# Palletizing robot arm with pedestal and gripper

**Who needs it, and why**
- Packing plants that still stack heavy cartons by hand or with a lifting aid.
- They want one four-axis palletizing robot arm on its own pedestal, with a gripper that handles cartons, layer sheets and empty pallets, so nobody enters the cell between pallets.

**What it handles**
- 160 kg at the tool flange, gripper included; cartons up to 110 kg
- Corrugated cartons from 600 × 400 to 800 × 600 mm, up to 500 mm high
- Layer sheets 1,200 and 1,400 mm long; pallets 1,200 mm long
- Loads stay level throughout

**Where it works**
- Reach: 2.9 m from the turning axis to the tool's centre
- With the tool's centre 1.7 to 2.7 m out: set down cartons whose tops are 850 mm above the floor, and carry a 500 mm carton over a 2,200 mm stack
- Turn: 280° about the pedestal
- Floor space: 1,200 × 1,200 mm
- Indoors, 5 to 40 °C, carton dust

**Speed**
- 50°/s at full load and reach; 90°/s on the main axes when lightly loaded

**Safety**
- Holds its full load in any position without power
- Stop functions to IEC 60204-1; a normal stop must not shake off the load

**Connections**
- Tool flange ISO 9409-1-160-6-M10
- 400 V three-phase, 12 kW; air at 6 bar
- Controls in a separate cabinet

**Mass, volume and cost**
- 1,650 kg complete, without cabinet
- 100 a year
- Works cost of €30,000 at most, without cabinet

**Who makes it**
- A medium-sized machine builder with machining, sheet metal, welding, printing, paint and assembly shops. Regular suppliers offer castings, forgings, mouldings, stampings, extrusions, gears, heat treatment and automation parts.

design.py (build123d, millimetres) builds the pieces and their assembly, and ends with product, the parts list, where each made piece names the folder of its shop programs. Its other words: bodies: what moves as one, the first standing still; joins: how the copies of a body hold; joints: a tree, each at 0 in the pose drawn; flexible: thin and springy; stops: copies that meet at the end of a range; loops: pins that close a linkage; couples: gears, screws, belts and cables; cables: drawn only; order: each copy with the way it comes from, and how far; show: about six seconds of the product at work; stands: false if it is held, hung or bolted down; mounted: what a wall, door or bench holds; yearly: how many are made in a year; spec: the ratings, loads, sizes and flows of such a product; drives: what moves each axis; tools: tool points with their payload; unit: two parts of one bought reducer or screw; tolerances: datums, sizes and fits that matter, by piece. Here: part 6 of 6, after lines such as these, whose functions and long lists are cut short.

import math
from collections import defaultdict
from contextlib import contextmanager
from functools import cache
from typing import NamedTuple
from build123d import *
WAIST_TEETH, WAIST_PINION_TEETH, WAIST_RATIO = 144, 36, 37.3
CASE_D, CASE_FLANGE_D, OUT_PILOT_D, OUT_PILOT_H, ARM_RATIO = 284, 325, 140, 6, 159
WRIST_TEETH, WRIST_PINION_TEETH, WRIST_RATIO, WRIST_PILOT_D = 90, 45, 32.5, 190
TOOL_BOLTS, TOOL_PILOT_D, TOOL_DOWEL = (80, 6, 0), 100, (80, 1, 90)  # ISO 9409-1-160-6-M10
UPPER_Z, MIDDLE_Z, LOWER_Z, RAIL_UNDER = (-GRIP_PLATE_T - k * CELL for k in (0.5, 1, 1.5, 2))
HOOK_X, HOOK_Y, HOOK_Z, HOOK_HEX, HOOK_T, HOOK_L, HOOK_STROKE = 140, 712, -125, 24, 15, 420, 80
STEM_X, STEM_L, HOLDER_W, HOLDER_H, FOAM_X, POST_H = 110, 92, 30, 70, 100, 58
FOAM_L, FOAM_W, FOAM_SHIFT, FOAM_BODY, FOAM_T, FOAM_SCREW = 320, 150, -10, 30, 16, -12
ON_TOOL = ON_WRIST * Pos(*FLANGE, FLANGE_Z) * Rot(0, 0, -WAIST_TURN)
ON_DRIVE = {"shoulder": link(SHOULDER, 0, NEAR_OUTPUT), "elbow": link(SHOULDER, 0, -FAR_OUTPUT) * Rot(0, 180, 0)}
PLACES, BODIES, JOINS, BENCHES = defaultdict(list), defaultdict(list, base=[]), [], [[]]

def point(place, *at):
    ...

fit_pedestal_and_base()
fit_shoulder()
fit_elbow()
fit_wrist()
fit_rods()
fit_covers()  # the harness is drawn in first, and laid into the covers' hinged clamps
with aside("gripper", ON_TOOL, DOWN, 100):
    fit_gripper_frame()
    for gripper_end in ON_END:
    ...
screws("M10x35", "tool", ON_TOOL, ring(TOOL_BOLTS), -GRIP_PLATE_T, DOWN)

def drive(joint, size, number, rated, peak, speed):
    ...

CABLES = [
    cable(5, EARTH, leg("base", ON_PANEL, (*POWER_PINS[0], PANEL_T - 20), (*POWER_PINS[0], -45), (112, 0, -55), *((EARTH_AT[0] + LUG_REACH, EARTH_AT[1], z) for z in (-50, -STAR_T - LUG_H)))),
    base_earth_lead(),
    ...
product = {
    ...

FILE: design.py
    "couples": [
        {"follows": "waist gear", "drive": "waist", "ratio": WAIST_RATIO, "between": ["Waist reducer input-1", "Waist reducer carrier-1"], "unit": True},
        {"follows": "waist rotor", "drive": "waist gear", "ratio": -WAIST_TEETH / WAIST_PINION_TEETH, "between": ["Waist pinion-1", "Waist centre gear-1"]},
        *({"follows": f"{axis} rotor", "drive": axis, "ratio": ARM_RATIO, "between": [f"Arm reducer input-{k}", f"Arm reducer carrier-{k}"], "unit": True} for k, axis in enumerate(ON_DRIVE, 1)),
        {"follows": "wrist gear", "drive": "flange", "ratio": -WRIST_RATIO, "between": ["Wrist reducer input-1", "Wrist reducer carrier-1"], "unit": True},
        {"follows": "wrist rotor", "drive": "wrist gear", "ratio": -WRIST_TEETH / WRIST_PINION_TEETH, "between": ["Wrist pinion-1", "Wrist centre gear-1"]},
    ],
    # Each axis has its reducer's rating and starting torque. The large motors give these up to 57 deg/s (48 N m x 159 x 0.8 = 6100 N m), the small one up to 185;
    # above that their power limits the torque, to 3100 N m at 110 deg/s and 300 N m at 299, so full speed is for moves with the arm drawn in or lightly loaded.
    # Inside the linkage's limit, weight and payload ask 4700 N m of the shoulder and 3200 of the elbow. With this load and reach the controller keeps to 57 deg/s,
    # reached in 0.75 s: 5450 N m at the shoulder, 3900 at the elbow, 4000 at the waist. When axes start together, it stretches the ramps to keep them all under 12 kW.
    "drives": [
        drive("waist", "Large", 1, 4900, 12250, 120),
        drive("shoulder", "Large", 2, 4900, 12250, 110),
        drive("elbow", "Large", 3, 4900, 12250, 110),
        drive("flange", "Small", 1, 490, 1225, 299),
        {"joint": "far hook stroke", "by": ["Cylinder barrel-1", "Cylinder rod-1"], "rated": 1680, "peak": 1870, "speed": 150},  # the near cylinder hangs on the same valve, and the tie link keeps it in step
    ],
    # The pads' cells of 76,600 mm2 pull 4600 N at -0.6 bar. At a friction of 0.5 a load asks mass x (g + upward + 2 x sideways acceleration, the centripetal included), and in
    # every move and every stop the controller keeps this under half the pull that the vacuum sensors read. 110 kg at full reach, 57 deg/s in 0.75 s, asks 2250 N.
    # One brake that closes at speed asks, with 110 kg, 1900 N at the waist, 3850 at the shoulder and 3600 at the elbow. Porous board may give only -0.3 bar, or 2300 N,
    # so the controller lifts no carton whose mass the measured vacuum can't hold through such a fault.
    "tools": [{"on": "Gripper plate-1", "at": point(ON_TOOL, 0, 0, RAIL_UNDER - POST_H - FOAM_BODY - FOAM_T), "payload_kg": 110}],
    "cables": CABLES,
    "order": BENCHES[0],
    "show": [
        {"move": {"shoulder": 34, "elbow": 38, "far hook stroke": -HOOK_STROKE}, "seconds": 1.2},
        {"move": {"shoulder": -6, "elbow": -20}, "seconds": 1},
        {"move": {"waist": 180, "flange": -90}, "seconds": 1.8},
        {"move": {"shoulder": 46, "elbow": 24}, "seconds": 1},
        {"move": {"shoulder": 0, "elbow": 0, "far hook stroke": 0}, "seconds": 1},
        {"move": {"waist": 0, "flange": 0}, "seconds": 1.8},
    ],
    "stands": False,  # eight M20 anchors, set on site, hold the floor plate
    "mounted": ["Floor plate-1"],
    "spec": {"grams": 1650000, "volts": 400, "watts": 12000,
             "mates": [["Tool flange-1", f"PCD {2 * TOOL_BOLTS[0]}"]],
             "flows": [{"of": "air", "bar": 0.8, "in": point(PLACES["Cup fitting"][0], 0, 0, -14), "out": point(PLACES["Hose fitting"][0], 0, 0, 12), "bore": 3}]},
}
